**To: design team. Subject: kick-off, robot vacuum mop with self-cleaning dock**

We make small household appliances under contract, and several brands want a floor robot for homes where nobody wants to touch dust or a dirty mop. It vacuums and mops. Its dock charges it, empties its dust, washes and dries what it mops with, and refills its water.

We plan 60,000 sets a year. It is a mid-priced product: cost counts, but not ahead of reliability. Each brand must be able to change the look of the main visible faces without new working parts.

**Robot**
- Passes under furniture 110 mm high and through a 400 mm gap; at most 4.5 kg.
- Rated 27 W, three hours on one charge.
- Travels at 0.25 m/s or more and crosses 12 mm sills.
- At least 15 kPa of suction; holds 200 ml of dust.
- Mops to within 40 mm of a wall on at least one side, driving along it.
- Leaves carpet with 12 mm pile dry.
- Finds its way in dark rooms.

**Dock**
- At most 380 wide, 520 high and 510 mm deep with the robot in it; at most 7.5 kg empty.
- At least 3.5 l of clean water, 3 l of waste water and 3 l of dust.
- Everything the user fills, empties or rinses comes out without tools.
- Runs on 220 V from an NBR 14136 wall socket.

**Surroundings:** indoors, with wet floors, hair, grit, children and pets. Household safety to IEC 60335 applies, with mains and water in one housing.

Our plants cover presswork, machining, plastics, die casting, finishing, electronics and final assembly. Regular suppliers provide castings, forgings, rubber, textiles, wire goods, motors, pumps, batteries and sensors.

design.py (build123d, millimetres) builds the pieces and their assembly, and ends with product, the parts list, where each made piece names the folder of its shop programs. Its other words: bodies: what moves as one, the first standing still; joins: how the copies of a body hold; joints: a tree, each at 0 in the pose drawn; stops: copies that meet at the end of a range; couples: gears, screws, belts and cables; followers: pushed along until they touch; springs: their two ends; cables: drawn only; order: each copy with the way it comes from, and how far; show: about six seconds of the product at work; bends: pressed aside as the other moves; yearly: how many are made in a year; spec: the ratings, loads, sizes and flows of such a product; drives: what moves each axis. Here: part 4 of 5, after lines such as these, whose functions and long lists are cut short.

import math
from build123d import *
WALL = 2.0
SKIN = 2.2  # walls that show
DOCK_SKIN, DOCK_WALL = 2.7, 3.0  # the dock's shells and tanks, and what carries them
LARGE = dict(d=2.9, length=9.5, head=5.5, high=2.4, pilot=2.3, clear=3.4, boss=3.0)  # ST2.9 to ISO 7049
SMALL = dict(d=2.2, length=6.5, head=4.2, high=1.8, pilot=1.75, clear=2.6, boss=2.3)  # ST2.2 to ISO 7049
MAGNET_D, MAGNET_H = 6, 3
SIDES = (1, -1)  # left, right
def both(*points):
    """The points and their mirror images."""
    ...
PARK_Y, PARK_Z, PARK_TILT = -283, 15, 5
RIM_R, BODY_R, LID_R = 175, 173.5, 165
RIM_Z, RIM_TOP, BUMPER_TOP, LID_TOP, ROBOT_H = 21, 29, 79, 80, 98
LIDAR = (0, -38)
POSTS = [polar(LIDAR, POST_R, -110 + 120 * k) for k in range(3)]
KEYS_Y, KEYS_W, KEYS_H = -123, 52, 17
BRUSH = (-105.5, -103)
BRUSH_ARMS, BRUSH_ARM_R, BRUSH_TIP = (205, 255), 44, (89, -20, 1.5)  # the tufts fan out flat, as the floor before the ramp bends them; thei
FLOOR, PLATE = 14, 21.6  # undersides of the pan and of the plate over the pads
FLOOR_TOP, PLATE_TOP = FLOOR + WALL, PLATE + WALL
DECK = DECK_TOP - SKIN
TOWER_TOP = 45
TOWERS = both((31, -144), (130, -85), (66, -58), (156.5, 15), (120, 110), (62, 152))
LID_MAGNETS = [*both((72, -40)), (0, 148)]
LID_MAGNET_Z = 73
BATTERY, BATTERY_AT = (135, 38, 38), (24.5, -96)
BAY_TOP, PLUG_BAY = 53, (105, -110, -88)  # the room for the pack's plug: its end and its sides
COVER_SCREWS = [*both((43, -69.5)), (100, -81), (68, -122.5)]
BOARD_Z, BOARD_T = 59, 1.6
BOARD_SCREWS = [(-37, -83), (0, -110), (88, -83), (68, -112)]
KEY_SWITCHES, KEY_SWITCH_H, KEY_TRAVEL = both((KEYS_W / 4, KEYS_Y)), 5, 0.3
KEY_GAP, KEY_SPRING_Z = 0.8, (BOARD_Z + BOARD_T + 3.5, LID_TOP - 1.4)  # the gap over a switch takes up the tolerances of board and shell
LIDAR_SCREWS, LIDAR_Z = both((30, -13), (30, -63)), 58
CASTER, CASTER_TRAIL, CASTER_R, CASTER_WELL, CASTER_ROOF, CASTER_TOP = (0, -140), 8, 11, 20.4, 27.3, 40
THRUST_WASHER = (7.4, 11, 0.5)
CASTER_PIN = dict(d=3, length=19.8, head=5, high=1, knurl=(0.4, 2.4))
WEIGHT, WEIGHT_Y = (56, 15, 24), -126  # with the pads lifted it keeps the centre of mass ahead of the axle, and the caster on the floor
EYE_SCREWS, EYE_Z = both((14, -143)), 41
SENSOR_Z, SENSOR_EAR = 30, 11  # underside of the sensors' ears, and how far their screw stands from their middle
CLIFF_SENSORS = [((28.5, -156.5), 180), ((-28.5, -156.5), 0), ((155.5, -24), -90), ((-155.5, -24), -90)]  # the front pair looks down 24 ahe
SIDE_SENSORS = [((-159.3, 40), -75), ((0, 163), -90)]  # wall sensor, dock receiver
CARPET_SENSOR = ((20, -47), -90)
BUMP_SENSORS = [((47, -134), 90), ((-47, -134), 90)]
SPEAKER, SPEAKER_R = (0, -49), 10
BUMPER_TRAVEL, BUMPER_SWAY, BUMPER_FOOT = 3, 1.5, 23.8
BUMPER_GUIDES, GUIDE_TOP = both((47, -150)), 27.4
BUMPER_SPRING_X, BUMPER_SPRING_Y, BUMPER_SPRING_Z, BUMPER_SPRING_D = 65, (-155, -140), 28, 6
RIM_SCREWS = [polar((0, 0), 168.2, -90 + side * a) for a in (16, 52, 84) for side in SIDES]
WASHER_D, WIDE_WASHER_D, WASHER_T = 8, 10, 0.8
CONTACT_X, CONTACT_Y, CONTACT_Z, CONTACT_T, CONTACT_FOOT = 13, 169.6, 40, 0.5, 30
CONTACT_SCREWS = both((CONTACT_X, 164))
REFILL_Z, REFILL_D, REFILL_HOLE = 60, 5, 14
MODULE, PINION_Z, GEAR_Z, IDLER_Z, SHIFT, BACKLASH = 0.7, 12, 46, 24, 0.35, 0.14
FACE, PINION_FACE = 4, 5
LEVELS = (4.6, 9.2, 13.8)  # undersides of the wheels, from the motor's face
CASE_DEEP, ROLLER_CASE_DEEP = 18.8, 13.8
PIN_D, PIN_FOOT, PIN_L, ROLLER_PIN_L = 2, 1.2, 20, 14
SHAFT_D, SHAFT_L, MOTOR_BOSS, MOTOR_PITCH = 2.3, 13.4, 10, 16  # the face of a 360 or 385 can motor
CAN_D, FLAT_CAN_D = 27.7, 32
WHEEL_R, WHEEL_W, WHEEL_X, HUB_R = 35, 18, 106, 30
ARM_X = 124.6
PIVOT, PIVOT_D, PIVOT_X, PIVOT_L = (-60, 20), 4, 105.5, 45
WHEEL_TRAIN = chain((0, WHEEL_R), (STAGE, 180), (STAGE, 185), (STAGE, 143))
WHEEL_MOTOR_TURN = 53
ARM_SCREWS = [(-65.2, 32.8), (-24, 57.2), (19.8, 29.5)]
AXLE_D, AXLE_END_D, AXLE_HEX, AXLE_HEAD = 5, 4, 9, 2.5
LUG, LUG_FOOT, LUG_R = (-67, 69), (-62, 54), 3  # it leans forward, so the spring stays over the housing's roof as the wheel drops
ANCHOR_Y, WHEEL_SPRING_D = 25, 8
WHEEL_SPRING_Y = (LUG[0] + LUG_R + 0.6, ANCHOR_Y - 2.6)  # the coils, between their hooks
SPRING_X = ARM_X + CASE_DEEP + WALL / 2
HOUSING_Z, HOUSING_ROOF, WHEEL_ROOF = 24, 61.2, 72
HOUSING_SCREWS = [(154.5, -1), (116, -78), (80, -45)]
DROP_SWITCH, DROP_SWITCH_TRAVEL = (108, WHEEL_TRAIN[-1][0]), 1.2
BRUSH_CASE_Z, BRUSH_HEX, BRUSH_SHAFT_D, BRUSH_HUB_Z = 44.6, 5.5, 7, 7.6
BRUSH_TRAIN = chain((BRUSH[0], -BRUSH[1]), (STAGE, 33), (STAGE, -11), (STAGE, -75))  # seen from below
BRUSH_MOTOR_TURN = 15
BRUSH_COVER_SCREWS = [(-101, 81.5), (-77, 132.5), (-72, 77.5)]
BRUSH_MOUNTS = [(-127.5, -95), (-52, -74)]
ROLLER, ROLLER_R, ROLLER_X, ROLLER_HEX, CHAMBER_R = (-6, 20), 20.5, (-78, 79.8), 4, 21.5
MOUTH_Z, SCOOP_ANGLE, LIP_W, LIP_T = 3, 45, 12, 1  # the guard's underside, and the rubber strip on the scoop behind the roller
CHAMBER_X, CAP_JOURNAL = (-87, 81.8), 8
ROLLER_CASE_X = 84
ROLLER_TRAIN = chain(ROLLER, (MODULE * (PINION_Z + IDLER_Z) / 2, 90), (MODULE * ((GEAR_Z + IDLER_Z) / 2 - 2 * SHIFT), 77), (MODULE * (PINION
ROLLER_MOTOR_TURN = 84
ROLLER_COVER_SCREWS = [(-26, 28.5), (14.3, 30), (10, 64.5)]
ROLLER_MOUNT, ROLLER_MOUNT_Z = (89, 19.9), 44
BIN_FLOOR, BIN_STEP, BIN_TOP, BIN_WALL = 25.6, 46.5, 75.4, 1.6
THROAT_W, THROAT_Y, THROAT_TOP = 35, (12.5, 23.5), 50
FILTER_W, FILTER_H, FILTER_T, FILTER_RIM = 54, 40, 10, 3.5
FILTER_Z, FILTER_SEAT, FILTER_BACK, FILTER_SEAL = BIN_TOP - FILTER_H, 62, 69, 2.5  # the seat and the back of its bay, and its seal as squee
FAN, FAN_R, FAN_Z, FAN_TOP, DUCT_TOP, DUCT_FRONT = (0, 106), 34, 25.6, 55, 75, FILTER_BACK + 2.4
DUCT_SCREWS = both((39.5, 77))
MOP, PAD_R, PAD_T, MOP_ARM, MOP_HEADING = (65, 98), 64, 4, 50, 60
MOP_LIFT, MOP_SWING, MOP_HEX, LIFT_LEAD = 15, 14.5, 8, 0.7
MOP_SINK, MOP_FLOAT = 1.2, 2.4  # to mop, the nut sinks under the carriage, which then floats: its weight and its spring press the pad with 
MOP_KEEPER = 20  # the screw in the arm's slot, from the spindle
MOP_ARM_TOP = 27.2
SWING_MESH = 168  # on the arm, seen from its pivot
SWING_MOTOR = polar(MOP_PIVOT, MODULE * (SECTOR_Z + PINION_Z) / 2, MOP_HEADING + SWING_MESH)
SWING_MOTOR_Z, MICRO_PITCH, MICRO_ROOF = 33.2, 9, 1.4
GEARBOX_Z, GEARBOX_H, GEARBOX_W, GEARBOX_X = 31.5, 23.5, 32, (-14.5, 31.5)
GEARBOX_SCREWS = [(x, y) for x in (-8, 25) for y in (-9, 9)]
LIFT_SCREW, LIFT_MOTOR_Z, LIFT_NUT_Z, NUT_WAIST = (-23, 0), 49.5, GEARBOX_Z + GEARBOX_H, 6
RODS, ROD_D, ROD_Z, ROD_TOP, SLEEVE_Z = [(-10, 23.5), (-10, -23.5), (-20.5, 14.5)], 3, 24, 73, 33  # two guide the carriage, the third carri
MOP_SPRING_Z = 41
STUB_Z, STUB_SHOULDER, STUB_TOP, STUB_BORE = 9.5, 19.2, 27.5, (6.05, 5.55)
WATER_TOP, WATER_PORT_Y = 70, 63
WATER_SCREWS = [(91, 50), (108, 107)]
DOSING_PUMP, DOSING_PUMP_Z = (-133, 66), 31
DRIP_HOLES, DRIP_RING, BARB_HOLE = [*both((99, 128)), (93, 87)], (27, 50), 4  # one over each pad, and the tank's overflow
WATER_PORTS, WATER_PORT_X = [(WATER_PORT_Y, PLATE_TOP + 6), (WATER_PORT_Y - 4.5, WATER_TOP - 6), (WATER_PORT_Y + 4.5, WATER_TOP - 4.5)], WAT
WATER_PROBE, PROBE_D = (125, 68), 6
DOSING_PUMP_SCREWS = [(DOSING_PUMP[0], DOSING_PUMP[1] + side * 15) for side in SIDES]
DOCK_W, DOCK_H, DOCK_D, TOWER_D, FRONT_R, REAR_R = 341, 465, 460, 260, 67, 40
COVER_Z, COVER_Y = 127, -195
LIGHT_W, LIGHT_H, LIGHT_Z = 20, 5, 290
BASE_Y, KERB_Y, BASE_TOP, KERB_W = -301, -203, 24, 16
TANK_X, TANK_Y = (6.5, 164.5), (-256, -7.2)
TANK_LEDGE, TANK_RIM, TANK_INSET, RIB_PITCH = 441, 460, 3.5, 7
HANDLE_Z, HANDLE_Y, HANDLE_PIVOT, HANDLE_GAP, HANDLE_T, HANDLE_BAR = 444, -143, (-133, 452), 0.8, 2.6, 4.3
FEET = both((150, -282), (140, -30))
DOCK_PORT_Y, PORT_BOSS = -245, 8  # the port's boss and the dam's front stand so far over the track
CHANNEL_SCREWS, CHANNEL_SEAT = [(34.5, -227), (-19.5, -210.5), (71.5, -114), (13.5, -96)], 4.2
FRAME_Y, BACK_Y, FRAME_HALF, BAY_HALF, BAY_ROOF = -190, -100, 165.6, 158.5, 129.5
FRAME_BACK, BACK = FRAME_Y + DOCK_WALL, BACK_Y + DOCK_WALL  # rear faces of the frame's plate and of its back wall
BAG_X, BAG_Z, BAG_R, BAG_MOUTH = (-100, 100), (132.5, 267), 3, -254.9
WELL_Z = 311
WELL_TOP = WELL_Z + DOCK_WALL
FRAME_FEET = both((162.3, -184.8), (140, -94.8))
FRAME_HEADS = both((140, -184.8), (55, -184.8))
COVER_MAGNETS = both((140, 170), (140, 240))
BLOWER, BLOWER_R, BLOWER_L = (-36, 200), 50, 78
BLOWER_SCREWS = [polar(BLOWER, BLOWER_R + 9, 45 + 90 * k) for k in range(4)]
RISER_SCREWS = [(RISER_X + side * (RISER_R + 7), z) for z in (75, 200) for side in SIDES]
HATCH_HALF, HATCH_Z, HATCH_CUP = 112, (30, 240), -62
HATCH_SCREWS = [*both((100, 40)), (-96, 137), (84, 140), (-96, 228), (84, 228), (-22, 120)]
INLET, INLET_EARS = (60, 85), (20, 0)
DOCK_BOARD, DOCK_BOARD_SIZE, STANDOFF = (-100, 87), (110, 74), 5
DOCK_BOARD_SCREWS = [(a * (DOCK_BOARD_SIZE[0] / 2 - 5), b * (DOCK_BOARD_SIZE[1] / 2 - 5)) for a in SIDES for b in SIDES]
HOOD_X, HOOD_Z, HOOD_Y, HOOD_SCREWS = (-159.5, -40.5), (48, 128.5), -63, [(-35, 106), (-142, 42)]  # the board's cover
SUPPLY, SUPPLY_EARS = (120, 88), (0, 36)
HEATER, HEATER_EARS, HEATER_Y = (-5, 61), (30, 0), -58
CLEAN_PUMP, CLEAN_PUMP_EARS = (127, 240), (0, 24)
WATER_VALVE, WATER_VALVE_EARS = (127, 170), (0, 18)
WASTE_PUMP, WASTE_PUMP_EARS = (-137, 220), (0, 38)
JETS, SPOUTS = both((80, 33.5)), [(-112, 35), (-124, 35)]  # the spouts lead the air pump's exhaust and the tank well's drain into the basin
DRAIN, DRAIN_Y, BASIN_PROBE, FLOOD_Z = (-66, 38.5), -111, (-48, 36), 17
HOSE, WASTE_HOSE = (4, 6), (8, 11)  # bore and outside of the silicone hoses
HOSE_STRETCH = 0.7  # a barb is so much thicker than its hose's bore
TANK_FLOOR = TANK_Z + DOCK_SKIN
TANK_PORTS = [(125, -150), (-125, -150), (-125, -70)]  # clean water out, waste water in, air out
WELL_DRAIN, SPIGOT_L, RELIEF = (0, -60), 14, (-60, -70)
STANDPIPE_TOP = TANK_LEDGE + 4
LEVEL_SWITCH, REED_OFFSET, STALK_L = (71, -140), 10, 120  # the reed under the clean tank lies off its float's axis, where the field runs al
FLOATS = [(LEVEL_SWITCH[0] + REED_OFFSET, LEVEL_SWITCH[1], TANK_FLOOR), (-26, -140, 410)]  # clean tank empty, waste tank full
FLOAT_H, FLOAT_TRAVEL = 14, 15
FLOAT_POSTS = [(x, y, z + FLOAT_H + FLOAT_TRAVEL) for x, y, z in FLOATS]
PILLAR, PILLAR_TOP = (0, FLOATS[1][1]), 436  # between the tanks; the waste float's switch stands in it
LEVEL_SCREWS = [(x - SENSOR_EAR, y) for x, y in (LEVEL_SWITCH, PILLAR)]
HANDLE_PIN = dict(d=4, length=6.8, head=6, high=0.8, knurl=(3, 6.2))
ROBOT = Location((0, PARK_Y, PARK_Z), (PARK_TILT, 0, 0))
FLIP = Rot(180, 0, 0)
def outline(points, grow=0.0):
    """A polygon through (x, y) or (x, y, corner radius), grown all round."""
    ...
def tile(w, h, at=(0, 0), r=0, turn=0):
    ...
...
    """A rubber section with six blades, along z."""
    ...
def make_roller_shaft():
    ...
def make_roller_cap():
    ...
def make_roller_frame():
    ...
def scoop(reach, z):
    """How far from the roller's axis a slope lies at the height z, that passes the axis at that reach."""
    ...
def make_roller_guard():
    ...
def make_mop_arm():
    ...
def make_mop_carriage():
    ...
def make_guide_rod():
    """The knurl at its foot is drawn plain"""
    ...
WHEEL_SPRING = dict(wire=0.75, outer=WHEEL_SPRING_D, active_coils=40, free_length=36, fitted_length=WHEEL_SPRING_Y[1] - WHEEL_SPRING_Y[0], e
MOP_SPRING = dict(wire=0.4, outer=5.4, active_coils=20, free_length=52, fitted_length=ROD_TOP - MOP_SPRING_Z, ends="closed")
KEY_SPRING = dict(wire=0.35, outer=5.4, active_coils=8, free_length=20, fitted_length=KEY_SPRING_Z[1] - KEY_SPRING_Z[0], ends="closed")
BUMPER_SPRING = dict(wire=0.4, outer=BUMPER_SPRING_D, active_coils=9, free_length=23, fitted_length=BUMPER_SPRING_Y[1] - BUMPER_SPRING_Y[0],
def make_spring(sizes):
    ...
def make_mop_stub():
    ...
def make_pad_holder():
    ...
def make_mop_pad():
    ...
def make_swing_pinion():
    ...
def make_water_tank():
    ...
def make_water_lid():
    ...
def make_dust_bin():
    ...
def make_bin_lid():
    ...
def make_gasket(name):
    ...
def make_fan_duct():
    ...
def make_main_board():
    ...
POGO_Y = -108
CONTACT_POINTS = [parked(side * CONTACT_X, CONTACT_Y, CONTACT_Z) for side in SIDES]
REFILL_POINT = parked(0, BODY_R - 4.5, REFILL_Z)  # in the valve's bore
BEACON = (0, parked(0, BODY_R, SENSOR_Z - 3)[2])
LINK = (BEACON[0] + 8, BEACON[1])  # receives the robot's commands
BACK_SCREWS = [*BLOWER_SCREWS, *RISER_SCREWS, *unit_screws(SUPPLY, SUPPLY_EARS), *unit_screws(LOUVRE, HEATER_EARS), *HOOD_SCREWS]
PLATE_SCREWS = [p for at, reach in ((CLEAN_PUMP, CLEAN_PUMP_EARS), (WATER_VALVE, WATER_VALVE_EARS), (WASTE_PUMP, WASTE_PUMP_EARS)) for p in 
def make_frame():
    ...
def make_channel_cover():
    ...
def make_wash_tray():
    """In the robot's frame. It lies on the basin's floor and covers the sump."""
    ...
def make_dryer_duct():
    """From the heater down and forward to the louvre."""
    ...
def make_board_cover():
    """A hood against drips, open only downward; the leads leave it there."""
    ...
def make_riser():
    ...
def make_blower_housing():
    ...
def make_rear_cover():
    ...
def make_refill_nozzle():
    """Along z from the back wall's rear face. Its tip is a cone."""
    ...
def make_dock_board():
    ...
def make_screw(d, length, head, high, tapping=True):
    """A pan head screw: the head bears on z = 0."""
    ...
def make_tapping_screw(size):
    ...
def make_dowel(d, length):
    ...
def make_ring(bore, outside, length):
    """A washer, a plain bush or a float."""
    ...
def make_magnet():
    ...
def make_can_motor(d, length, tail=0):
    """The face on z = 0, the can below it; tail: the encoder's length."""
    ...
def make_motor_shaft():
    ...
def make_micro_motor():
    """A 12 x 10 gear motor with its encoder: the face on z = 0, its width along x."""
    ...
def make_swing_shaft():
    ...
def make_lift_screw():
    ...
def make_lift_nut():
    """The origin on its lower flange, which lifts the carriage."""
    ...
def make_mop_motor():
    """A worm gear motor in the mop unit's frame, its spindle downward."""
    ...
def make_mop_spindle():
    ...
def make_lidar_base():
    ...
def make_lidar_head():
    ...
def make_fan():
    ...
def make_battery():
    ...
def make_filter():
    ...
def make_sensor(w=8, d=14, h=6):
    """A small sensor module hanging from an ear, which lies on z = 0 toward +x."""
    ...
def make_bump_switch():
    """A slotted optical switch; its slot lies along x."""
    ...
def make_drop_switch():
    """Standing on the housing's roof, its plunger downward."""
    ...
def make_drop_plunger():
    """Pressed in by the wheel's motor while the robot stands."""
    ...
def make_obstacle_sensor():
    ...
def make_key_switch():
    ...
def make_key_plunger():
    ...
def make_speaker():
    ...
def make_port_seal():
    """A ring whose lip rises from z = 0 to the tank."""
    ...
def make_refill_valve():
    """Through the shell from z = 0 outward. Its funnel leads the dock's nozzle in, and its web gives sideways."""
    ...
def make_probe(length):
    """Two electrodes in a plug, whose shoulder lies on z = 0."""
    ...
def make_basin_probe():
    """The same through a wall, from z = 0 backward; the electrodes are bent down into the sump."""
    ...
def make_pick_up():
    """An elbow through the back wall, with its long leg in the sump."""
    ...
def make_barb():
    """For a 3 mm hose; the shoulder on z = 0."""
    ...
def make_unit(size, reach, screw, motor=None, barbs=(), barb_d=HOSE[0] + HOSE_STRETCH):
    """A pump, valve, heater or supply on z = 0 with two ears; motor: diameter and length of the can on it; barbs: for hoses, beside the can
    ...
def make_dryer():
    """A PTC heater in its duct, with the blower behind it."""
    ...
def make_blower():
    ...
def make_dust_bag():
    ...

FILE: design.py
def make_spring_contact():
    """Along z from the back wall's rear face."""
    body, tip = BACK - POGO_Y, BACK - CONTACT_POINTS[0][1] - 0.02
    with BuildPart() as contact:
        add(turned([(0, -6), (1, -6), (1, -1), (4.3, -1), (4.3, 0), (3.5, 0), (3.5, body), (2.5, body), (2.5, tip, 2.4), (0, tip)]))
    return contact.part


def make_lamp(d, length):
    with BuildPart() as lamp:
        add(turned([(0, 0), (d / 2 + 0.4, 0), (d / 2 + 0.4, 1), (d / 2, 1), (d / 2, length, d / 2 - 0.1), (0, length)]))
    return lamp.part


def make_jet(length, mouth):
    """Through the back wall, from its rear face on z = 0."""
    barb, bore = (HOSE[0] + HOSE_STRETCH) / 2, 1.5
    with BuildPart() as jet:
        add(turned([(bore, -9), (barb, -9), (barb, -1.5), (4, -1.5), (4, 0), (2.5, 0), (2.5, length - 2), (mouth / 2 + 0.6, length), (mouth / 2, length), (bore, length - 3)]))
    return jet.part


def make_mains_inlet():
    """IEC 60320 C18; the flange's face on z = 0, the mouth toward +z."""
    with BuildPart() as inlet:
        pad(tile(27, 19.6, r=1.8), 7, -14, 0)
        pad(tile(48, 19.6, r=7), 0, -WALL, 0)
        pocket(outline([(-12, 8), (12, 8), (12, -3.5), (7.5, -8), (-7.5, -8), (-12, -3.5)]), 7, -10, 0)
        pad([tile(2, 4, (side * 7, 2)) for side in SIDES], -10, 4, 0)
        holes(unit_screws((0, 0), INLET_EARS), SMALL["clear"], 1, -3)
    return inlet.part


def make_foot():
    with BuildPart() as foot:
        add(turned([(0, 0), (6, 0), (5.05, -3), (0, -3)]))
    return foot.part


# ================================================================ where things stand
UP, DOWN, FRONT, REAR, LEFT, RIGHT = (0, 0, 1), (0, 0, -1), (0, -1, 0), (0, 1, 0), (1, 0, 0), (-1, 0, 0)
SLOW_MESHES = [(GEAR_Z, PINION_Z)] * 3
ROLLER_MESHES = [(IDLER_Z, PINION_Z), (GEAR_Z, IDLER_Z), (IDLER_Z, PINION_Z)]
SLOW_LEVELS = (LEVELS[2], LEVELS[1], LEVELS[0], LEVELS[0] - 0.4)
ARM = {side: ROBOT * Pos(side * ARM_X, 0, 0) * Plane.YZ.location for side in SIDES}
BRUSH_CASE = ROBOT * Pos(0, 0, BRUSH_CASE_Z) * FLIP
ROLLER_CASE = ROBOT * Pos(ROLLER_CASE_X, 0, 0) * Plane.YZ.location
ROLLER_AXIS = ROBOT * Plane.YZ.location * Pos(*ROLLER)
MOP_UNIT = {side: ROBOT * mop_place(side) for side in SIDES}
TO_FRONT, TO_REAR = Rot(90, 0, 0), Rot(-90, 0, 0)  # they turn +z that way


def on(frame, at, z, turn=0, side=1):
    """A place in a gear case; in the mirrored one (side -1) it is turned over."""
    return frame * Pos(*at, side * z) * Rot(0, 0, turn) * (FLIP if side < 0 else Pos())


def in_mesh(frame, train, meshes, levels, side=1):
    """The places of a train's gears, from the output to the motor, each turned into mesh with the one before."""
    turns = [0]
    for p, q, (slow, fast) in zip(train, train[1:], meshes):
        turns.append(heading(p, q) + 180 + 180 / fast - (turns[-1] - heading(p, q)) * slow / fast)
    return [on(frame, p, z, turn, side) for p, z, turn in zip(train, levels, turns)]


def from_above(points, z, frame=ROBOT):
    return [frame * Pos(*p, z) for p in points]


def from_below(points, z, frame=ROBOT):
    return [frame * Pos(*p, z) * FLIP for p in points]


def from_behind(points, y):
    return [Pos(x, y, z) * TO_REAR for x, z in points]


def from_ahead(points, y):
    return [Pos(x, y, z) * TO_FRONT for x, z in points]


def tilted(way):
    """A direction of the robot, in the product's frame."""
    return tuple(Vector(parked(*way)) - Vector(parked(0, 0, 0)))


WHEEL_GEARS = {side: in_mesh(ARM[side], WHEEL_TRAIN, SLOW_MESHES, SLOW_LEVELS, side) for side in SIDES}
BRUSH_GEARS = in_mesh(BRUSH_CASE, BRUSH_TRAIN, SLOW_MESHES, SLOW_LEVELS)
ROLLER_GEARS = in_mesh(ROLLER_CASE, ROLLER_TRAIN, ROLLER_MESHES, (LEVELS[0], LEVELS[1] + FACE, LEVELS[1], SHAFT_L - PINION_FACE))
WHEEL_HUB = {side: on(ARM[side], WHEEL_TRAIN[0], WHEEL_X - ARM_X, 0, side) for side in SIDES}
CAN_MOTORS = [*(on(ARM[side], WHEEL_TRAIN[3], 0, WHEEL_MOTOR_TURN, side) for side in SIDES), on(BRUSH_CASE, BRUSH_TRAIN[3], 0, BRUSH_MOTOR_TURN),
              on(ROLLER_CASE, ROLLER_TRAIN[3], 0, ROLLER_MOTOR_TURN)]
SWING_LINE = MOP_HEADING + SWING_MESH
SWING_FACE = on(ROBOT, SWING_MOTOR, -SWING_MOTOR_Z, SWING_LINE + 90, -1)
SWING_SHAFT = on(ROBOT, SWING_MOTOR, -SWING_MOTOR_Z, SWING_LINE + 180 + 180 / PINION_Z, -1)
LIFT_FACE = {side: on(MOP_UNIT[side], LIFT_SCREW, LIFT_MOTOR_Z, 90) for side in SIDES}
CASTER_AXLE = ROBOT * Pos(CASTER[0], CASTER[1] + CASTER_TRAIL, CASTER_R) * Rot(0, 90, 0)
MOP_KEEPERS = [(side, on_mop(side, x), MOP_ARM_TOP + 0.05 - 0.1 * side) for side in SIDES for x in (MOP_ARM, MOP_KEEPER)]
LIP_PLACE = ROBOT * Pos(0, ROLLER[0] + scoop(CHAMBER_R + LIP_T, 0.2), 0.2) * Rot(SCOOP_ANGLE, 0, 0)
FILTER_FACE = FILTER_SEAT - FILTER_SEAL
BARBS = [*(ROBOT * Pos(WATER_PORT_X + taper(WATER_TOP - z) - 0.02, y, z) * Rot(0, -90, 0) for y, z in WATER_PORTS), *from_above(DRIP_HOLES, PLATE_TOP)]
BOARD_PLACE = Pos(DOCK_BOARD[0], BACK + STANDOFF, DOCK_BOARD[1]) * TO_REAR
HANDLE_PINS = [Pos(side * (x + way * (HANDLE_GAP + HANDLE_T - 0.9)), *HANDLE_PIVOT) * Rot(0, side * way * 90, 0) for side in SIDES for x, way in zip(TANK_X, (-1, 1))]


def sensor_place(sensor, z=SENSOR_Z):
    return on(ROBOT, sensor[0], z, sensor[1])


if __name__ == "__main__":
    large, small = make_tapping_screw(LARGE), make_tapping_screw(SMALL)
    motor_screw, micro_screw, mop_screw = make_screw(2.5, 5, 5, 2.1, False), make_screw(1.6, 3, 3.2, 1.3, False), make_screw(3, 6, 5.6, 2.4, False)
    washer, wide_washer = make_ring(2.4, WASHER_D, WASHER_T), make_ring(2.4, WIDE_WASHER_D, WASHER_T)
    magnet, sensor, shaft = make_magnet(), make_sensor(), make_motor_shaft()
    cluster, pinion, micro_motor, key, tuft = make_cluster_gear(), make_motor_pinion(), make_micro_motor(), make_key(), make_bristle_tuft()
    wheel, tyre, axle, axle_gear, wheel_motor = make_wheel(), make_tyre(), make_axle(), make_axle_gear(), make_can_motor(CAN_D, 32.6, 4.5)
    mop_arm, carriage, mop_motor, holder, rod = make_mop_arm(), make_mop_carriage(), make_mop_motor(), make_pad_holder(), make_guide_rod()
    assembly = Compound(children=[
        # ---- dock
        Pos() * make_base(),  # Base-1
        Pos() * make_channel_cover(),  # Channel cover-1
        *[place * small for place in from_below(CHANNEL_SCREWS, CHANNEL_SEAT - 1.6, Pos())],  # Channel screw
        *[Pos(*p, 3) * make_foot() for p in FEET],  # Foot
        ROBOT * Pos(0, 0, PORT_BOSS) * make_gasket("port"),  # Port seal-1
        ROBOT * make_wash_tray(),  # Wash tray-1
        Pos(0, 0, BASE_TOP) * make_gasket("riser"),  # Riser seal-1
        Pos() * make_ramp(),  # Ramp-1
        Pos() * make_frame(),  # Frame-1
        *[place * large for place in from_below(FRAME_FEET, BASE_TOP - DOCK_WALL, Pos())],  # Base screw
        Pos() * make_riser(),  # Dust riser-1
        *[place * large for place in from_behind(RISER_SCREWS, BACK + WALL)],  # Riser screw
        *[place * make_gasket("blower") for y in (BACK - 0.5, BACK + BLOWER_L + 2) for place in from_behind([BLOWER], y)],  # Blower gasket
        from_behind([BLOWER], BACK + 2.5)[0] * make_blower(),  # Emptying fan-1
        Pos() * make_blower_housing(),  # Fan housing-1
        *[place * large for place in from_behind(BLOWER_SCREWS, BACK + WALL)],  # Fan housing screw
        from_behind([SUPPLY], BACK)[0] * make_unit((56, 62, 28), SUPPLY_EARS, LARGE),  # Power supply-1
        Pos() * make_dryer_duct(),  # Dryer duct-1
        from_behind([HEATER], HEATER_Y)[0] * make_dryer(),  # Dryer-1
        *[place * large for place in from_behind(unit_screws(HEATER, HEATER_EARS), HEATER_Y + WALL)],  # Dryer screw
        from_behind([CLEAN_PUMP], FRAME_BACK)[0] * make_unit((38, 38, 24), CLEAN_PUMP_EARS, LARGE, (CAN_D, 38), [(14, -14), (14, 14)]),  # Clean water pump-1
        from_behind([WATER_VALVE], FRAME_BACK)[0] * make_unit((24, 26, 16), WATER_VALVE_EARS, LARGE, (18, 24), [(9, -10), (9, 10), (-9, 10)]),  # Water valve-1
        from_behind([WASTE_PUMP], FRAME_BACK)[0] * make_unit((40, 66, 36), WASTE_PUMP_EARS, LARGE, (36, 44), [(0, -26), (0, 26)]),  # Waste pump-1
        *[place * large for place in from_behind(BACK_SCREWS[8:12], BACK + WALL) + from_behind(PLATE_SCREWS, FRAME_BACK + WALL)],  # Unit screw
        BOARD_PLACE * make_dock_board(),  # Dock board-1
        *[place * small for place in from_above(DOCK_BOARD_SCREWS, BOARD_T, BOARD_PLACE)],  # Dock board screw
        Pos() * make_board_cover(),  # Board cover-1
        *[place * large for place in from_behind(HOOD_SCREWS, BACK + WALL)],  # Board cover screw
        *[place * make_spring_contact() for place in from_ahead([(x, z) for x, _, z in CONTACT_POINTS], BACK)],  # Spring contact
        from_ahead([(0, REFILL_POINT[2])], BACK)[0] * make_refill_nozzle(),  # Refill nozzle-1
        *[place * make_jet(23, 1.2) for place in from_ahead(JETS, BACK)],  # Wash jet
        *[place * make_jet(11, 3) for place in from_ahead(SPOUTS, BACK)],  # Drain spout
        Pos() * make_pick_up(),  # Pick-up-1

        from_ahead([BASIN_PROBE], BACK_Y)[0] * make_basin_probe(),  # Basin probe-1
        from_ahead([BEACON], BACK + 1)[0] * make_lamp(5, 8.6),  # Beacon-1
        from_ahead([LINK], BACK + 1)[0] * make_lamp(5, 7),  # Link receiver-1
        Pos() * make_lower_body(),  # Lower body-1
        Pos() * make_upper_shell(),  # Upper shell-1
        *[place * large for place in from_above(FRAME_HEADS, WELL_TOP, Pos())],  # Well screw
        Pos() * make_light_pipe(),  # Light pipe-1
        from_ahead([(0, LIGHT_Z)], -TOWER_D + 10)[0] * make_lamp(3, 5.3),  # Status lamp-1
        *[Pos(*p, WELL_TOP) * make_port_seal() for p in TANK_PORTS],  # Tank port seal
        on(Pos(), LEVEL_SWITCH, 6 - WELL_Z, 180, -1) * make_sensor(8, 14, 5.8),  # Level switch-1
        on(Pos(), PILLAR, 6 - WELL_Z, 180, -1) * make_sensor(10, 6, STALK_L),  # Level probe-1
        *[place * small for place in from_below(LEVEL_SCREWS, WELL_Z - 7.6, Pos())],  # Level switch screw
        Pos() * make_rear_cover(),  # Rear cover-1
        *[place * large for place in from_behind(HATCH_SCREWS, HATCH_CUP + WALL)],  # Rear cover screw
        from_behind([INLET], -7)[0] * make_mains_inlet(),  # Mains inlet-1
        *[place * small for place in from_ahead(unit_screws(INLET, INLET_EARS), -7 - WALL)],  # Inlet screw
        Pos() * make_dust_bag(),  # Dust bag-1
        Pos() * make_front_cover(),  # Front cover-1
        Pos(0, BAG_MOUTH + 1.1, 0) * TO_FRONT * make_gasket("door"),  # Door seal-1
        *[place * magnet for place in from_behind(COVER_MAGNETS, COVER_Y - 1) + from_ahead(COVER_MAGNETS, COVER_Y - 1)],  # Cover magnet
        Pos() * make_clean_tank(),  # Clean tank-1
        Pos() * make_waste_tank(),  # Waste tank-1
        Pos(*TANK_PORTS[0], TANK_FLOOR) * make_ring(3, 13, 9),  # Tank valve-1
        Pos(*RELIEF, STANDPIPE_TOP) * make_ring(3, 13, 9),  # Relief valve-1
        *[Pos(*p) * make_ring(5.6, 22, FLOAT_H) for p in FLOATS],  # Float
        *[Pos(*p) * washer for p in FLOAT_POSTS],  # Float washer
        *[Pos(x, y, z + WASHER_T) * small for x, y, z in FLOAT_POSTS],  # Float screw
        Pos() * make_tank_lid(),  # Clean lid-1
        Pos() * make_tank_lid(-1),  # Waste lid-1
        *[place * make_gasket("lid") for place in (Pos(0, 0, TANK_RIM - 3.4), Pos(0, 0, TANK_RIM - 0.4) * Rot(0, 180, 0))],  # Lid seal
        Pos() * make_tank_handle(),  # Clean handle-1
        Pos() * make_tank_handle(-1),  # Waste handle-1
        *[place * make_headed_pin(HANDLE_PIN) for place in HANDLE_PINS],  # Handle pin
        # ---- robot: chassis and wheel modules
        ROBOT * make_chassis(),  # Chassis-1
        ARM[1] * make_wheel_arm(),  # Left wheel arm-1
        ARM[-1] * make_wheel_arm(-1),  # Right wheel arm-1
        ARM[1] * make_arm_cover(),  # Left arm cover-1
        ARM[-1] * make_arm_cover(-1),  # Right arm cover-1
        *[on(ARM[side], p, CASE_DEEP + WALL, 0, side) * small for side in SIDES for p in ARM_SCREWS],  # Arm screw
        *[on(ARM[side], WHEEL_TRAIN[0], 0, 0, side) * make_ring(AXLE_D + 0.02, 8, OUTPUT_SEAT) for side in SIDES],  # Axle bush
        *[on(ARM[side], WHEEL_TRAIN[0], CASE_DEEP + WALL - 2.8, 0, side) * make_ring(AXLE_END_D + 0.02, 7, 2.8) for side in SIDES],  # Axle end bush
        *[place * wheel_motor for place in CAN_MOTORS[:2]],  # Wheel motor
        *[place * shaft for place in CAN_MOTORS[:2]],  # Wheel motor shaft
        *[place * Pos(x, 0, WALL) * motor_screw for place in CAN_MOTORS for x in (-MOTOR_PITCH / 2, MOTOR_PITCH / 2)],  # Motor screw
        *[gears[3] * pinion for gears in (WHEEL_GEARS[1], WHEEL_GEARS[-1], BRUSH_GEARS, ROLLER_GEARS)],  # Motor pinion
        *[place * cluster for place in (*WHEEL_GEARS[1][1:3], *WHEEL_GEARS[-1][1:3], *BRUSH_GEARS[1:3], ROLLER_GEARS[1] * FLIP)],  # Cluster gear
        *[on(frame, p, PIN_FOOT, 0, side) * make_dowel(PIN_D, PIN_L) for frame, train, side in ((ARM[1], WHEEL_TRAIN, 1), (ARM[-1], WHEEL_TRAIN, -1), (BRUSH_CASE, BRUSH_TRAIN, 1)) for p in train[1:3]],  # Gear pin
        *[WHEEL_GEARS[side][0] * axle_gear for side in SIDES],  # Axle gear
        *[WHEEL_HUB[side] * axle for side in SIDES],  # Axle
        *[WHEEL_HUB[side] * wheel for side in SIDES],  # Wheel
        *[WHEEL_HUB[side] * tyre for side in SIDES],  # Tyre
        *[on(ARM[side], PIVOT, PIVOT_X - ARM_X, 0, side) * make_dowel(PIVOT_D, PIVOT_L) for side in SIDES],  # Pivot rod
        ROBOT * make_wheel_housing(),  # Left wheel housing-1
        ROBOT * make_wheel_housing(-1),  # Right wheel housing-1
        *[place * small for side in SIDES for place in from_above(sided(HOUSING_SCREWS, side), HOUSING_Z + 4 + WALL)],  # Housing screw
        *[place * small for place in from_above(both((SPRING_X, ANCHOR_Y)), LUG[1] + 0.5)],  # Spring anchor screw
        *[ROBOT * Pos(side * SPRING_X, WHEEL_SPRING_Y[0], LUG[1]) * TO_REAR * make_spring(WHEEL_SPRING) for side in SIDES],  # Wheel spring
        *[place * make_drop_switch() for place in from_above(both(DROP_SWITCH), HOUSING_ROOF + WALL)],  # Wheel drop switch
        *[place * make_drop_plunger() for place in from_above(both(DROP_SWITCH), HOUSING_ROOF + WALL)],  # Drop switch plunger
        ROBOT * Pos(*CASTER) * make_caster_fork(),  # Caster fork-1
        CASTER_AXLE * make_caster_roller(),  # Caster roller-1
        CASTER_AXLE * Pos(0, 0, 9.8) * make_headed_pin(CASTER_PIN),  # Caster pin-1
        ROBOT * Pos(*CASTER, CASTER_ROOF - THRUST_WASHER[2]) * make_ring(*THRUST_WASHER),  # Thrust washer-1
        ROBOT * Pos(*CASTER, CASTER_TOP + 0.3) * wide_washer,  # Caster washer-1
        ROBOT * Pos(*CASTER, CASTER_TOP + 0.3 + WASHER_T) * small,  # Caster screw-1
        # ---- brushes
        BRUSH_CASE * make_brush_case(),  # Side brush case-1
        BRUSH_CASE * make_brush_cover(),  # Side brush cover-1
        *[place * small for place in from_above(BRUSH_COVER_SCREWS, CASE_DEEP + WALL, BRUSH_CASE) + from_above(ROLLER_COVER_SCREWS, ROLLER_CASE_DEEP + WALL, ROLLER_CASE)],  # Gear cover screw
        CAN_MOTORS[2] * make_can_motor(FLAT_CAN_D, 19.5),  # Side brush motor-1
        CAN_MOTORS[2] * shaft,  # Side brush motor shaft-1
        BRUSH_GEARS[0] * make_brush_gear(),  # Side brush gear-1
        *[place * large for place in from_above(BRUSH_MOUNTS, BRUSH_CASE_Z) + from_above([ROLLER_MOUNT], ROLLER_MOUNT_Z + 3)],  # Gearbox screw
        ROBOT * Pos(*BRUSH) * make_side_brush(),  # Side brush-1
        *[ROBOT * Pos(*BRUSH) * Rot(0, 0, a) * tuft for a in BRUSH_ARMS],  # Bristle tuft
        from_below([BRUSH], BRUSH_HUB_Z - 1.6)[0] * small,  # Side brush screw-1
        ROBOT * make_roller_frame(),  # Roller frame-1
        ROLLER_CASE * make_roller_case(),  # Roller case-1
        ROLLER_CASE * make_roller_cover(),  # Roller case cover-1
        CAN_MOTORS[3] * make_can_motor(CAN_D, 37.8),  # Roller motor-1
        CAN_MOTORS[3] * shaft,  # Roller motor shaft-1
        *[place * make_dowel(PIN_D, ROLLER_PIN_L) for place in from_above(ROLLER_TRAIN[1:3], PIN_FOOT, ROLLER_CASE)],  # Roller gear pin
        ROLLER_GEARS[2] * make_idler(),  # Idler gear-1
        ROLLER_GEARS[0] * make_roller_gear(),  # Roller gear-1
        *[ROLLER_AXIS * Pos(0, 0, x) * make_ring(CAP_JOURNAL + 0.03, 11, 4) for x in (ROLLER_CASE_X, CHAMBER_X[0] - 4)],  # Roller bush
        ROLLER_AXIS * make_roller(),  # Roller-1
        ROLLER_AXIS * make_roller_shaft(),  # Roller shaft-1
        ROLLER_AXIS * make_roller_cap(),  # Roller cap-1
        ROBOT * make_roller_guard(),  # Roller guard-1
        LIP_PLACE * make_gasket("lip"),  # Floor strip-1
        # ---- mops and water
        *[MOP_UNIT[side] * mop_arm for side in SIDES],  # Mop arm
        *[ROBOT * Pos(*p, z + 0.05) * washer for _, p, z in MOP_KEEPERS],  # Mop arm washer
        *[ROBOT * Pos(*p, z + 0.05 + WASHER_T) * small for _, p, z in MOP_KEEPERS],  # Mop arm screw
        *[LIFT_FACE[side] * micro_motor for side in SIDES],  # Lift motor
        *[LIFT_FACE[side] * make_lift_screw() for side in SIDES],  # Lift screw
        *[place * Pos(x, 0, MICRO_ROOF) * micro_screw for place in (LIFT_FACE[1], LIFT_FACE[-1], SWING_FACE) for x in (-MICRO_PITCH / 2, MICRO_PITCH / 2)],  # Micro motor screw
        *[on(MOP_UNIT[side], LIFT_SCREW, LIFT_NUT_Z) * make_lift_nut() for side in SIDES],  # Lift nut
        *[MOP_UNIT[side] * carriage for side in SIDES],  # Mop carriage
        *[place * rod for side in SIDES for place in from_above(RODS, 0, MOP_UNIT[side])],  # Guide rod
        *[MOP_UNIT[side] * Pos(*RODS[2], MOP_SPRING_Z) * make_spring(MOP_SPRING) for side in SIDES],  # Mop spring
        *[MOP_UNIT[side] * mop_motor for side in SIDES],  # Mop motor
        *[MOP_UNIT[side] * make_mop_spindle() for side in SIDES],  # Mop spindle
        *[place * mop_screw for side in SIDES for place in from_above(GEARBOX_SCREWS, GEARBOX_Z + GEARBOX_H + WALL, MOP_UNIT[side])],  # Mop motor screw
        *[MOP_UNIT[side] * make_mop_stub() for side in SIDES],  # Mop stub
        *[MOP_UNIT[side] * holder for side in SIDES],  # Pad holder
        *[MOP_UNIT[side] * Pos(0, 0, STUB_Z - MAGNET_H) * magnet for side in SIDES],  # Pad magnet
        *[MOP_UNIT[side] * make_mop_pad() for side in SIDES],  # Mop pad
        SWING_FACE * micro_motor,  # Swing motor-1
        SWING_SHAFT * make_swing_shaft(),  # Swing motor shaft-1
        SWING_SHAFT * Pos(0, 0, 4.6) * make_swing_pinion(),  # Swing pinion-1
        ROBOT * make_water_tank(),  # Water tank-1
        ROBOT * make_water_lid(),  # Water tank lid-1
        ROBOT * Pos(*WATER_PROBE, WATER_TOP + 1.6) * make_probe(11),  # Water probe-1
        *[place * make_barb() for place in BARBS],  # Hose barb
        *[place * large for place in from_above(WATER_SCREWS, WATER_TOP)],  # Water tank screw
        ROBOT * Pos(*DOSING_PUMP, DOSING_PUMP_Z) * make_unit((22, 22, 14), (0, 15), SMALL, (15.5, 20), [(8, -8), (8, 8), (-8, 8)], 2.5),  # Dosing pump-1
        *[place * small for place in from_above(DOSING_PUMP_SCREWS, DOSING_PUMP_Z + WALL)],  # Dosing pump screw
        ROBOT * Pos(0, BODY_R - SKIN - 0.4, REFILL_Z) * TO_REAR * make_refill_valve(),  # Refill valve-1
        # ---- air path
        ROBOT * Pos(0, 0, PLATE_TOP - 0.5) * Pos(*FAN) * make_gasket("fan"),  # Fan mount-1
        ROBOT * make_fan(),  # Suction fan-1
        ROBOT * make_fan_duct(),  # Fan duct-1
        *[place * large for place in from_above(DUCT_SCREWS, FAN_TOP + WALL)],  # Duct screw
        ROBOT * Pos(0, DUCT_FRONT + 0.2, FAN_TOP + 9.2) * TO_FRONT * make_gasket("duct"),  # Duct gasket-1
        ROBOT * Pos(0, 0, THROAT_TOP) * make_gasket("throat"),  # Throat gasket-1
        ROBOT * make_dust_bin(),  # Dust bin-1
        ROBOT * Pos(0, 0, BIN_FLOOR - 1) * make_gasket("flap"),  # Emptying flap-1
        ROBOT * Pos(0, FILTER_FACE, FILTER_Z) * make_filter(),  # Filter-1
        ROBOT * Pos(0, FILTER_FACE - 0.35, FILTER_Z + FILTER_H / 2) * TO_REAR * make_gasket("filter"),  # Filter seal-1
        ROBOT * make_bin_lid(),  # Bin lid-1
        ROBOT * Pos(0, WEIGHT_Y, CASTER_ROOF + WALL + WEIGHT[2] / 2) * make_counterweight(),  # Counterweight-1
        # ---- electrics
        ROBOT * Pos(*BATTERY_AT, BAY_TOP - BATTERY[2] - 0.5) * make_battery(),  # Battery-1
        ROBOT * make_bottom_cover(),  # Bottom cover-1
        *[place * large for place in from_below(COVER_SCREWS, FLOOR - WALL)],  # Bottom screw
        ROBOT * Pos(0, 0, BOARD_Z) * make_main_board(),  # Main board-1
        *[place * small for place in from_above(BOARD_SCREWS, BOARD_Z + BOARD_T)],  # Board screw
        *[place * make_key_switch() for place in from_above(KEY_SWITCHES, BOARD_Z + BOARD_T)],  # Key switch
        *[place * make_key_plunger() for place in from_above(KEY_SWITCHES, BOARD_Z + BOARD_T)],  # Key plunger
        ROBOT * make_lidar_base(),  # Lidar base-1
        ROBOT * make_lidar_head(),  # Lidar head-1
        *[place * large for place in from_above(LIDAR_SCREWS, LIDAR_Z + WALL)],  # Lidar screw
        ROBOT * make_obstacle_sensor(),  # Obstacle sensor-1
        *[sensor_place(s) * make_sensor(9, 10) for s in CLIFF_SENSORS],  # Cliff sensor
        sensor_place(SIDE_SENSORS[0]) * sensor,  # Wall sensor-1
        sensor_place(SIDE_SENSORS[1]) * sensor,  # Dock receiver-1
        sensor_place(CARPET_SENSOR) * make_sensor(12, 12, 13),  # Carpet sensor-1
        *[sensor_place(s) * make_bump_switch() for s in BUMP_SENSORS],  # Bumper switch
        *[place * small for place in from_above([sensor_screw(s) for s in (*CLIFF_SENSORS, *SIDE_SENSORS, CARPET_SENSOR, *BUMP_SENSORS)], SENSOR_Z + 1.6) + from_above(EYE_SCREWS, EYE_Z + 1.6)],  # Sensor screw
        ROBOT * Pos(*SPEAKER, FLOOR_TOP) * make_speaker(),  # Speaker-1
        *[place * make_charging_contact() for place in from_above(CONTACT_SCREWS, CONTACT_FOOT)],  # Charging contact
        *[place * small for place in from_above(CONTACT_SCREWS, CONTACT_FOOT + CONTACT_T)],  # Contact screw
        # ---- bumper and top
        ROBOT * make_bumper(),  # Bumper-1
        ROBOT * make_bumper_rim(),  # Bumper rim-1
        ROBOT * make_front_window(),  # Front window-1
        *[place * small for place in from_below(RIM_SCREWS, RIM_Z + 0.8)],  # Rim screw
        *[place * wide_washer for place in from_above(BUMPER_GUIDES, GUIDE_TOP)],  # Bumper washer
        *[place * small for place in from_above(BUMPER_GUIDES, GUIDE_TOP + WASHER_T)],  # Bumper screw
        *[ROBOT * Pos(side * BUMPER_SPRING_X, BUMPER_SPRING_Y[0], BUMPER_SPRING_Z) * TO_REAR * make_spring(BUMPER_SPRING) for side in SIDES],  # Bumper spring
        ROBOT * make_robot_shell(),  # Robot shell-1
        *[place * large for place in from_below(TOWERS, TOWER_TOP - WALL)],  # Shell screw
        ROBOT * make_turret_cap(),  # Turret cap-1
        *[place * make_tapping_screw(SMALL | {"length": 9.5}) for place in from_below(POSTS, DECK)],  # Cap screw
        *[ROBOT * Pos(0, KEYS_Y) * Rot(0, 0, turn) * key for turn in (0, 180)],  # Key
        *[place * make_spring(KEY_SPRING) for place in from_above(KEY_SWITCHES, KEY_SPRING_Z[0])],  # Key spring
        *[place * magnet for place in from_below(LID_MAGNETS, LID_MAGNET_Z) + from_above(LID_MAGNETS, LID_MAGNET_Z)],  # Lid magnet
        ROBOT * make_top_lid(),  # Top lid-1
    ])


# ================================================================ the product
WHITE, GLOSS, GREY, DARK, BLACK, IVORY = "#f2f2f2 plastic", "#f5f5f5 plastic", "#a9abad plastic", "#3a3b3d plastic", "black plastic", "#ece6d4 plastic"
POM, NYLON = "acetal (POM)", "PA6-GF30"
MADE = {  # material and finish
    "Base": ("ABS", "#dcdcdc plastic"), "Channel cover": ("ABS", GREY), "Port seal": ("foam", "dark grey foam"), "Wash tray": ("ABS", GREY), "Ramp": ("ABS", "#dcdcdc plastic"),
    "Frame": ("ABS V0", "#77797b plastic"), "Dust riser": ("ABS", GREY), "Riser seal": ("foam", "dark grey foam"), "Blower gasket": ("foam", "dark grey foam"), "Fan housing": ("ABS V0", DARK),
    "Dryer duct": ("ABS V0", DARK), "Board cover": ("ABS V0", DARK), "Dock board": ("FR4", "green"), "Refill nozzle": ("ABS", IVORY), "Lower body": ("ABS V0", WHITE), "Upper shell": ("ABS", WHITE), "Light pipe": ("PC", "#55575a plastic"),
    "Rear cover": ("ABS V0", WHITE), "Front cover": ("ABS", GLOSS), "Door seal": ("foam", "dark grey foam"), "Clean tank": ("ABS", "#85878a plastic"),
    "Waste tank": ("ABS", "#85878a plastic"), "Clean lid": ("ABS", WHITE), "Waste lid": ("ABS", WHITE), "Lid seal": ("foam", "dark grey foam"),  # closed cell
    "Handle pin": ("cold-heading steel C10C", "nickel"), "Clean handle": ("PC-ABS", WHITE), "Waste handle": ("PC-ABS", WHITE),
    "Chassis": ("ABS", DARK), "Left wheel arm": (NYLON, DARK), "Right wheel arm": (NYLON, DARK), "Left arm cover": (NYLON, DARK), "Right arm cover": (NYLON, DARK),
    "Motor pinion": (POM, IVORY), "Cluster gear": (POM, IVORY), "Axle gear": (POM, IVORY), "Axle": ("cold-heading steel C10C", "nickel"), "Wheel": ("ABS", DARK),
    "Tyre": ("rubber NR", "black rubber"), "Left wheel housing": ("ABS", BLACK), "Right wheel housing": ("ABS", BLACK), "Wheel spring": ("spring steel", "steel"),
    "Counterweight": ("mild steel S235", "zinc steel"), "Floor strip": ("rubber EPDM", "black rubber"), "Caster pin": ("cold-heading steel C10C", "nickel"),
    "Caster fork": (POM, DARK), "Caster roller": ("PA6", BLACK), "Side brush case": (NYLON, DARK), "Side brush cover": (NYLON, DARK), "Side brush gear": (POM, IVORY),
    "Side brush": ("PA6", GREY), "Roller frame": ("ABS", DARK), "Roller case": (NYLON, DARK), "Roller case cover": (NYLON, DARK), "Idler gear": ("PA6", IVORY), "Roller gear": (POM, IVORY),
    "Roller": ("TPE", "#8a8d90 rubber"), "Roller shaft": ("stainless steel 304", "stainless steel"), "Roller cap": (POM, GREY), "Roller guard": ("ABS", GREY),
    "Mop arm": (POM, BLACK), "Mop carriage": (NYLON, DARK), "Guide rod": ("cold-heading steel C10C", "nickel"), "Mop spring": ("stainless steel 304", "stainless steel"),
    "Mop stub": ("sintered steel", "nickel"), "Pad holder": ("ABS", GREY), "Mop pad": ("felt", "#c9cacc felt"),
    "Swing pinion": ("PA6", IVORY), "Water tank": ("ABS", "#b9c7d2 plastic"), "Water tank lid": ("ABS", "#b9c7d2 plastic"), "Fan mount": ("foam", "dark grey foam"),
    "Fan duct": ("ABS", BLACK), "Duct gasket": ("foam", "dark grey foam"), "Throat gasket": ("rubber EPDM", "black rubber"), "Filter seal": ("foam", "dark grey foam"), "Dust bin": ("PC", "clear"),
    "Emptying flap": ("rubber EPDM", "grey rubber"), "Bin lid": ("PC", "clear"), "Bottom cover": ("ABS", DARK), "Main board": ("FR4", "green"),
    "Charging contact": ("brass C260", "nickel"), "Bumper": ("PC-ABS", WHITE), "Bumper rim": ("ABS", "#b4b5b7 plastic"), "Front window": ("PC", BLACK),
    "Bumper spring": ("stainless steel 304", "stainless steel"), "Robot shell": ("PC-ABS", WHITE), "Turret cap": ("PC-ABS", WHITE), "Key": ("PC-ABS", "#b4b5b7 plastic"),
    "Key spring": ("stainless steel 304", "stainless steel"), "Top lid": ("PC-ABS", GLOSS)}
STANDARD = {
    "TAPPING 2.9x9.5": ["Base screw", "Riser screw", "Fan housing screw", "Unit screw", "Dryer screw", "Board cover screw", "Well screw", "Rear cover screw", "Gearbox screw", "Water tank screw", "Duct screw",
                        "Bottom screw", "Lidar screw", "Shell screw"],
    "TAPPING 2.2x6.5": ["Channel screw", "Dock board screw", "Level switch screw", "Inlet screw", "Arm screw", "Housing screw", "Spring anchor screw", "Caster screw",
                        "Gear cover screw", "Side brush screw", "Mop arm screw", "Dosing pump screw", "Sensor screw", "Contact screw", "Rim screw", "Bumper screw", "Board screw"],
    "TAPPING 2.2x9.5": ["Cap screw"],
    "ISO7045 M2.5x5": ["Motor screw"], "ISO7045 M1.6x3": ["Micro motor screw"], "ISO7045 M3x6": ["Mop motor screw"],  # these three go in with thread locker
    "FOOT 12x3": ["Foot"], "MAGNET 6x3": ["Cover magnet", "Pad magnet", "Lid magnet"], "ISO2338 2x20": ["Gear pin"], "ISO2338 2x14": ["Roller gear pin"]}


def unit(name, material, finish, grams, **more):
    return {"bought": name, "material": material, "finish": finish, "grams": grams, **more}


def tapped(d, pitch, points, start, end, male=False):
    return [{"male": male, "d": d, "pitch": pitch, "from": [*p, start], "to": [*p, end]} for p in points]


def motor(case, shaft, name, grams, threads, shaft_grams=1, shaft_threads=()):
    return {case: unit(name, "steel", "zinc steel", grams, threads=threads), shaft: unit(name, "steel", "steel", shaft_grams, threads=shaft_threads)}


CAN_THREADS = tapped(2.5, 0.45, pair((0, 0), MOTOR_PITCH, 0), 0, -3.6)
MICRO_THREADS = tapped(1.6, 0.35, pair((0, 0), MICRO_PITCH, 0), 0, -2.2)
LIDAR_UNIT = "360 degree laser distance scanner 5 V 1.5 W, with motor, belt, bearing and angle encoder"
BOUGHT = {
    **motor("Wheel motor", "Wheel motor shaft", "brushed DC motor 360, 12 V 5 W, 4600 rpm, twice its rated torque at the peak, with knurled shaft, magnetic encoder and suppression capacitors", 66, CAN_THREADS),
    **motor("Side brush motor", "Side brush motor shaft", "flat brushed DC motor 500, 12 V 2 W, 9500 rpm, with knurled shaft and suppression capacitors", 45, CAN_THREADS),
    **motor("Roller motor", "Roller motor shaft", "brushed DC motor 385, 12 V 11 W, 9500 rpm, with knurled shaft and suppression capacitors", 75, CAN_THREADS),
    **motor("Mop motor", "Mop spindle", "worm gear motor 12 V 5 W, 170 rpm, 0.15 N m, 46 x 32, 6 mm shaft in two bearings with lip seal, with encoder and suppression capacitors",
            150, tapped(3, 0.5, GEARBOX_SCREWS, GEARBOX_Z + GEARBOX_H, GEARBOX_Z + GEARBOX_H - 5), 7),
    **motor("Lift motor", "Lift screw", "micro metal gear motor 12 V 1 W, 860 rpm, with M4 lead screw shaft and encoder", 11, MICRO_THREADS, 2.5, tapped(4, LIFT_LEAD, [(0, 0)], 0.1, 25, True)),
    **motor("Swing motor", "Swing motor shaft", "micro metal gear motor 12 V 1 W, 50 rpm, 0.08 N m, with encoder", 11, MICRO_THREADS),
    "Lift nut": unit("brass slider nut M4 for a lead screw, slotted for a fork", "brass", "brass", 1.6, threads=tapped(4, LIFT_LEAD, [(0, 0)], -1.2, WALL + MOP_FLOAT + 0.8)),
    "Lidar base": unit(LIDAR_UNIT, "ABS", BLACK, 125), "Lidar head": unit(LIDAR_UNIT, "PC", BLACK, 50),
    "Suction fan": unit("brushless suction fan 14.4 V 40 W, 20 kPa, with driver and ball bearings", "PBT", "#d9d9d4 plastic", 165),
    "Battery": unit("lithium-ion battery 14.4 V 6.4 Ah, 4S2P 18650, with protection board and thermistor", "lithium cells", "#1f6fd0 plastic", 430),
    "Filter": unit("pleated filter cartridge 108 x 40 x 10", "paper", "white", 16),
    "Dosing pump": unit("twin-outlet peristaltic dosing pump 12 V 1 W", "PA6", IVORY, 36),
    "Refill valve": unit("silicone slit valve with a funnel for a 5 mm nozzle, with a stem for a 3 mm hose", "silicone", "grey rubber", 0.8),
    "Water probe": unit("water level probe with two stainless electrodes, 11 mm", "ABS", IVORY, 0.5),
    "Hose barb": unit("hose barb for a 3 mm hose and a 4 mm hole", "ABS", IVORY, 0.1),
    "Pivot rod": unit("grooved pin ISO 8742, 4 x 45", "steel", "zinc steel", 4.4),
    "Bristle tuft": unit("nylon bristle tuft 55 mm", "PA6", BLACK, 0.3, flexible=True),
    "Obstacle sensor": unit("camera and line laser obstacle sensor module 5 V 0.8 W", "PC", BLACK, 16),
    "Cliff sensor": unit("infrared cliff sensor module 3.3 V", "PC", BLACK, 2), "Wall sensor": unit("infrared wall sensor module 3.3 V", "PC", BLACK, 2),
    "Dock receiver": unit("infrared transceiver module 3.3 V, 38 kHz", "PC", BLACK, 2), "Carpet sensor": unit("ultrasonic carpet sensor module 3.3 V", "aluminium", "aluminium", 5),
    "Bumper switch": unit("slotted optical switch 3.3 V", "PC", BLACK, 1.5),
    **{name: unit("subminiature plunger switch 13 x 6, 3 A, with its return spring", "PBT", BLACK, grams) for name, grams in (("Wheel drop switch", 0.8), ("Drop switch plunger", 0.05))},

    **{name: unit("tact switch 6 x 6 x 5, with its return dome", "PA6", BLACK, 0.15) for name in ("Key switch", "Key plunger")},
    "Speaker": unit("speaker 20 mm, 8 ohm 0.8 W", "steel", "black", 4),
    "Axle bush": unit("sintered bronze bush 5 x 8 x 8.6", "sintered bronze", "bronze", 1.8), "Axle end bush": unit("sintered bronze bush 4 x 7 x 2.8", "sintered bronze", "bronze", 0.5),
    "Roller bush": unit("sintered bronze bush 8 x 11 x 4", "sintered bronze", "bronze", 1.2),
    **{name: unit("large washer 2.4 x 8 x 0.8", "stainless steel", "stainless steel", 0.3) for name in ("Float washer", "Mop arm washer")},
    **{name: unit("large washer 2.4 x 10 x 0.8", "stainless steel", "stainless steel", 0.5) for name in ("Caster washer", "Bumper washer")},
    "Thrust washer": unit("PTFE thrust washer 7.4 x 11 x 0.5", "PTFE", IVORY, 0.06),
    "Emptying fan": unit("through-flow vacuum motor 220 V 500 W with thermal cut-out and suppression capacitors", "steel", "zinc steel", 880),
    "Power supply": unit("enclosed power supply 220 V to 19 V 2.5 A, class II, fused", "PC V0", BLACK, 190),
    "Dryer": unit("PTC air heater 220 V 60 W with thermostat and thermal fuse, with blower 19 V 2 W", "PBT-GF30 V0", BLACK, 120),
    "Clean water pump": unit("peristaltic pump 19 V 5 W", "PA6", IVORY, 130), "Water valve": unit("three-way solenoid valve 19 V 2 W", "PA6", IVORY, 50),
    "Waste pump": unit("diaphragm air pump 19 V 8 W", "PA6", BLACK, 250),
    "Spring contact": unit("spring-loaded charging contact 7 mm, 3 A", "brass", "gold", 4), "Wash jet": unit("water jet for a 4 x 6 hose", "ABS", IVORY, 0.6),
    "Drain spout": unit("bulkhead nipple for a 4 x 6 hose", "ABS", IVORY, 0.4), "Pick-up": unit("flanged elbow for an 8 x 11 hose", "ABS", IVORY, 2),
    "Basin probe": unit("water level probe with two bent stainless electrodes", "ABS", IVORY, 0.7), "Link receiver": unit("infrared receiver 38 kHz, 3.3 V, in a 5 mm dome", "epoxy", "#202030 plastic", 0.3),
    "Beacon": unit("infrared LED 5 mm", "epoxy", "#202030 plastic", 0.3), "Status lamp": unit("white LED 3 mm", "epoxy", "clear", 0.2),
    "Tank port seal": unit("EPDM lip seal ring 8 x 17 x 3.5", "rubber EPDM", "black rubber", 0.4), "Level switch": unit("reed switch module, closing at 2.5 mT", "PC", BLACK, 2),
    "Level probe": unit("reed switch, closing at 1.5 mT, in the tip of a 120 mm stalk", "PC", BLACK, 9), "Tank valve": unit("spring check valve 13 mm, opening at 40 mbar", "ABS", IVORY, 2),
    "Relief valve": unit("spring check valve 13 mm, opening at 80 mbar", "ABS", IVORY, 2),
    "Float": unit("hollow ring float 22 x 14 with an axial N42 ring magnet 15 x 8 x 3", "PP", IVORY, 4.1),
    "Float screw": {"bought": "TAPPING 2.2x6.5", "material": "stainless steel 316", "finish": "stainless steel"},  # A4: it stands in water, and must not draw the float's magnet
    "Mains inlet": unit("mains inlet IEC 60320 C18, 250 V 10 A", "PA6 V0", BLACK, 12),
    "Dust bag": unit("dust bag 3.5 l with collar", "fabric", "white fabric", 28)}


def copies(name, *numbers):
    return [f"{name}-{k}" for k in numbers or (1,)]


def run(name, first, last):
    return copies(name, *range(first, last + 1))


def ones(*names):
    return [f"{name}-1" for name in names]


HANDS = (("left", "Left", 1, 1), ("right", "Right", -1, 2))  # the side, and the number of its copies
TANKS = (("clean", "Clean", 1, 1), ("waste", "Waste", -1, 2))
bodies, joints, couples, followers, stops, joins, springs, drives = {"dock": ["Base-1"]}, [], [], [], [], [], [], []


def joint(name, kind, parent, members, at, axis, **more):
    """A body, and the joint of the same name that moves it."""
    bodies[name] = members
    joints.append({"name": name, "type": kind, "on": parent, "moves": name, "at": tuple(at.position) if isinstance(at, Location) else at, "axis": axis, **more})


def geared(name, parent, axis, places, meshes, members):
    """The shafts behind a driven output, each following the one before."""
    last = name
    for stage, place, (slow, fast), before, these in zip(("second gear", "first gear", "rotor"), places[1:], meshes, members, members[1:]):
        joint(f"{name} {stage}", "hinge", parent, these, place, axis)
        couples.append({"follows": f"{name} {stage}", "drive": last, "ratio": -slow / fast, "between": [these[0], before[0]]})
        last = f"{name} {stage}"


def drive(name, by, rated, peak, speed):
    drives.append({"joint": name, "by": by, "rated": rated, "peak": peak, "speed": speed})


def join(kind, first, *others):
    joins.extend([other, first, kind] for other in others)


LEAVE = 420
AWAY = {"left mop lift": MOP_LIFT, "right mop lift": MOP_LIFT, "robot.slide": LEAVE}
# The robot stands free on its wheels; the joint gives only its way out of the dock
# Top lid, bin, guard and pad holders, and the dock's front cover, tank lids, bag, tray and ramp, come off by hand but are listed with what holds them
joint("robot", "turn-slide", "dock", [
    *ones("Chassis", "Left wheel housing", "Right wheel housing", "Side brush case", "Side brush cover", "Side brush motor", "Mop arm", "Lift motor", "Swing motor",
          "Water tank", "Water tank lid", "Water probe", "Dosing pump", "Refill valve", "Fan mount", "Suction fan", "Fan duct", "Duct gasket", "Dust bin", "Emptying flap",
          "Filter", "Filter seal", "Bin lid", "Battery", "Bottom cover", "Main board", "Lidar base", "Obstacle sensor", "Wall sensor", "Dock receiver", "Carpet sensor",
          "Speaker", "Robot shell", "Turret cap", "Top lid", "Counterweight", "Mop spring"),
    *run("Motor screw", 5, 6), *run("Gear pin", 5, 6), *copies("Micro motor screw", 1, 2, 5, 6),
    *[copy for name, count in {"Housing screw": 6, "Spring anchor screw": 2, "Wheel spring": 2, "Wheel drop switch": 2, "Gear cover screw": 3, "Gearbox screw": 2, "Guide rod": 3,
                               "Mop arm washer": 4, "Mop arm screw": 4, "Water tank screw": 2, "Dosing pump screw": 2, "Duct screw": 2, "Bottom screw": 4, "Board screw": 4,
                               "Key switch": 2, "Key spring": 2, "Lidar screw": 4, "Cliff sensor": 4, "Bumper switch": 2, "Sensor screw": 11, "Charging contact": 2, "Contact screw": 2,
                               "Bumper washer": 2, "Bumper screw": 2, "Bumper spring": 2, "Shell screw": 12, "Cap screw": 3, "Lid magnet": 6, "Hose barb": 6}.items() for copy in run(name, 1, count)]],
    (0, PARK_Y - PARK_Z / math.tan(math.radians(PARK_TILT)), 0), FRONT, about=RIGHT, range={"slide": [0, LEAVE], "turn": [0, PARK_TILT]}, comes_out=True, lifts_off=True, after=AWAY,
    holds_by=["Tyre-1", "Base-1"])
# The bumper also gives sideways in the V of its slots; the joint gives only its straight travel
joint("bumper", "slide", "robot", [*ones("Bumper", "Bumper rim", "Front window"), *run("Rim screw", 1, 6)], parked(0, BUMPER_GUIDES[0][1], BUMPER_FOOT), tilted(REAR), range=[0, BUMPER_TRAVEL])
joint("lidar", "hinge", "robot", ones("Lidar head"), parked(*LIDAR, LIDAR_Z), tilted(UP))
joint("caster swivel", "hinge", "robot", ones("Caster fork", "Caster pin", "Thrust washer", "Caster washer", "Caster screw"), parked(*CASTER, CASTER_ROOF), tilted(UP), after=AWAY)
joint("caster roll", "hinge", "caster swivel", ones("Caster roller"), CASTER_AXLE, LEFT)
joint("side brush", "hinge", "robot", [*ones("Side brush gear", "Side brush", "Side brush screw"), *run("Bristle tuft", 1, 2)], BRUSH_GEARS[0], tilted(UP), after=AWAY)
geared("side brush", "robot", tilted(UP), BRUSH_GEARS, SLOW_MESHES, [ones("Side brush gear"), ["Cluster gear-5"], ["Cluster gear-6"], ["Motor pinion-3", "Side brush motor shaft-1"]])
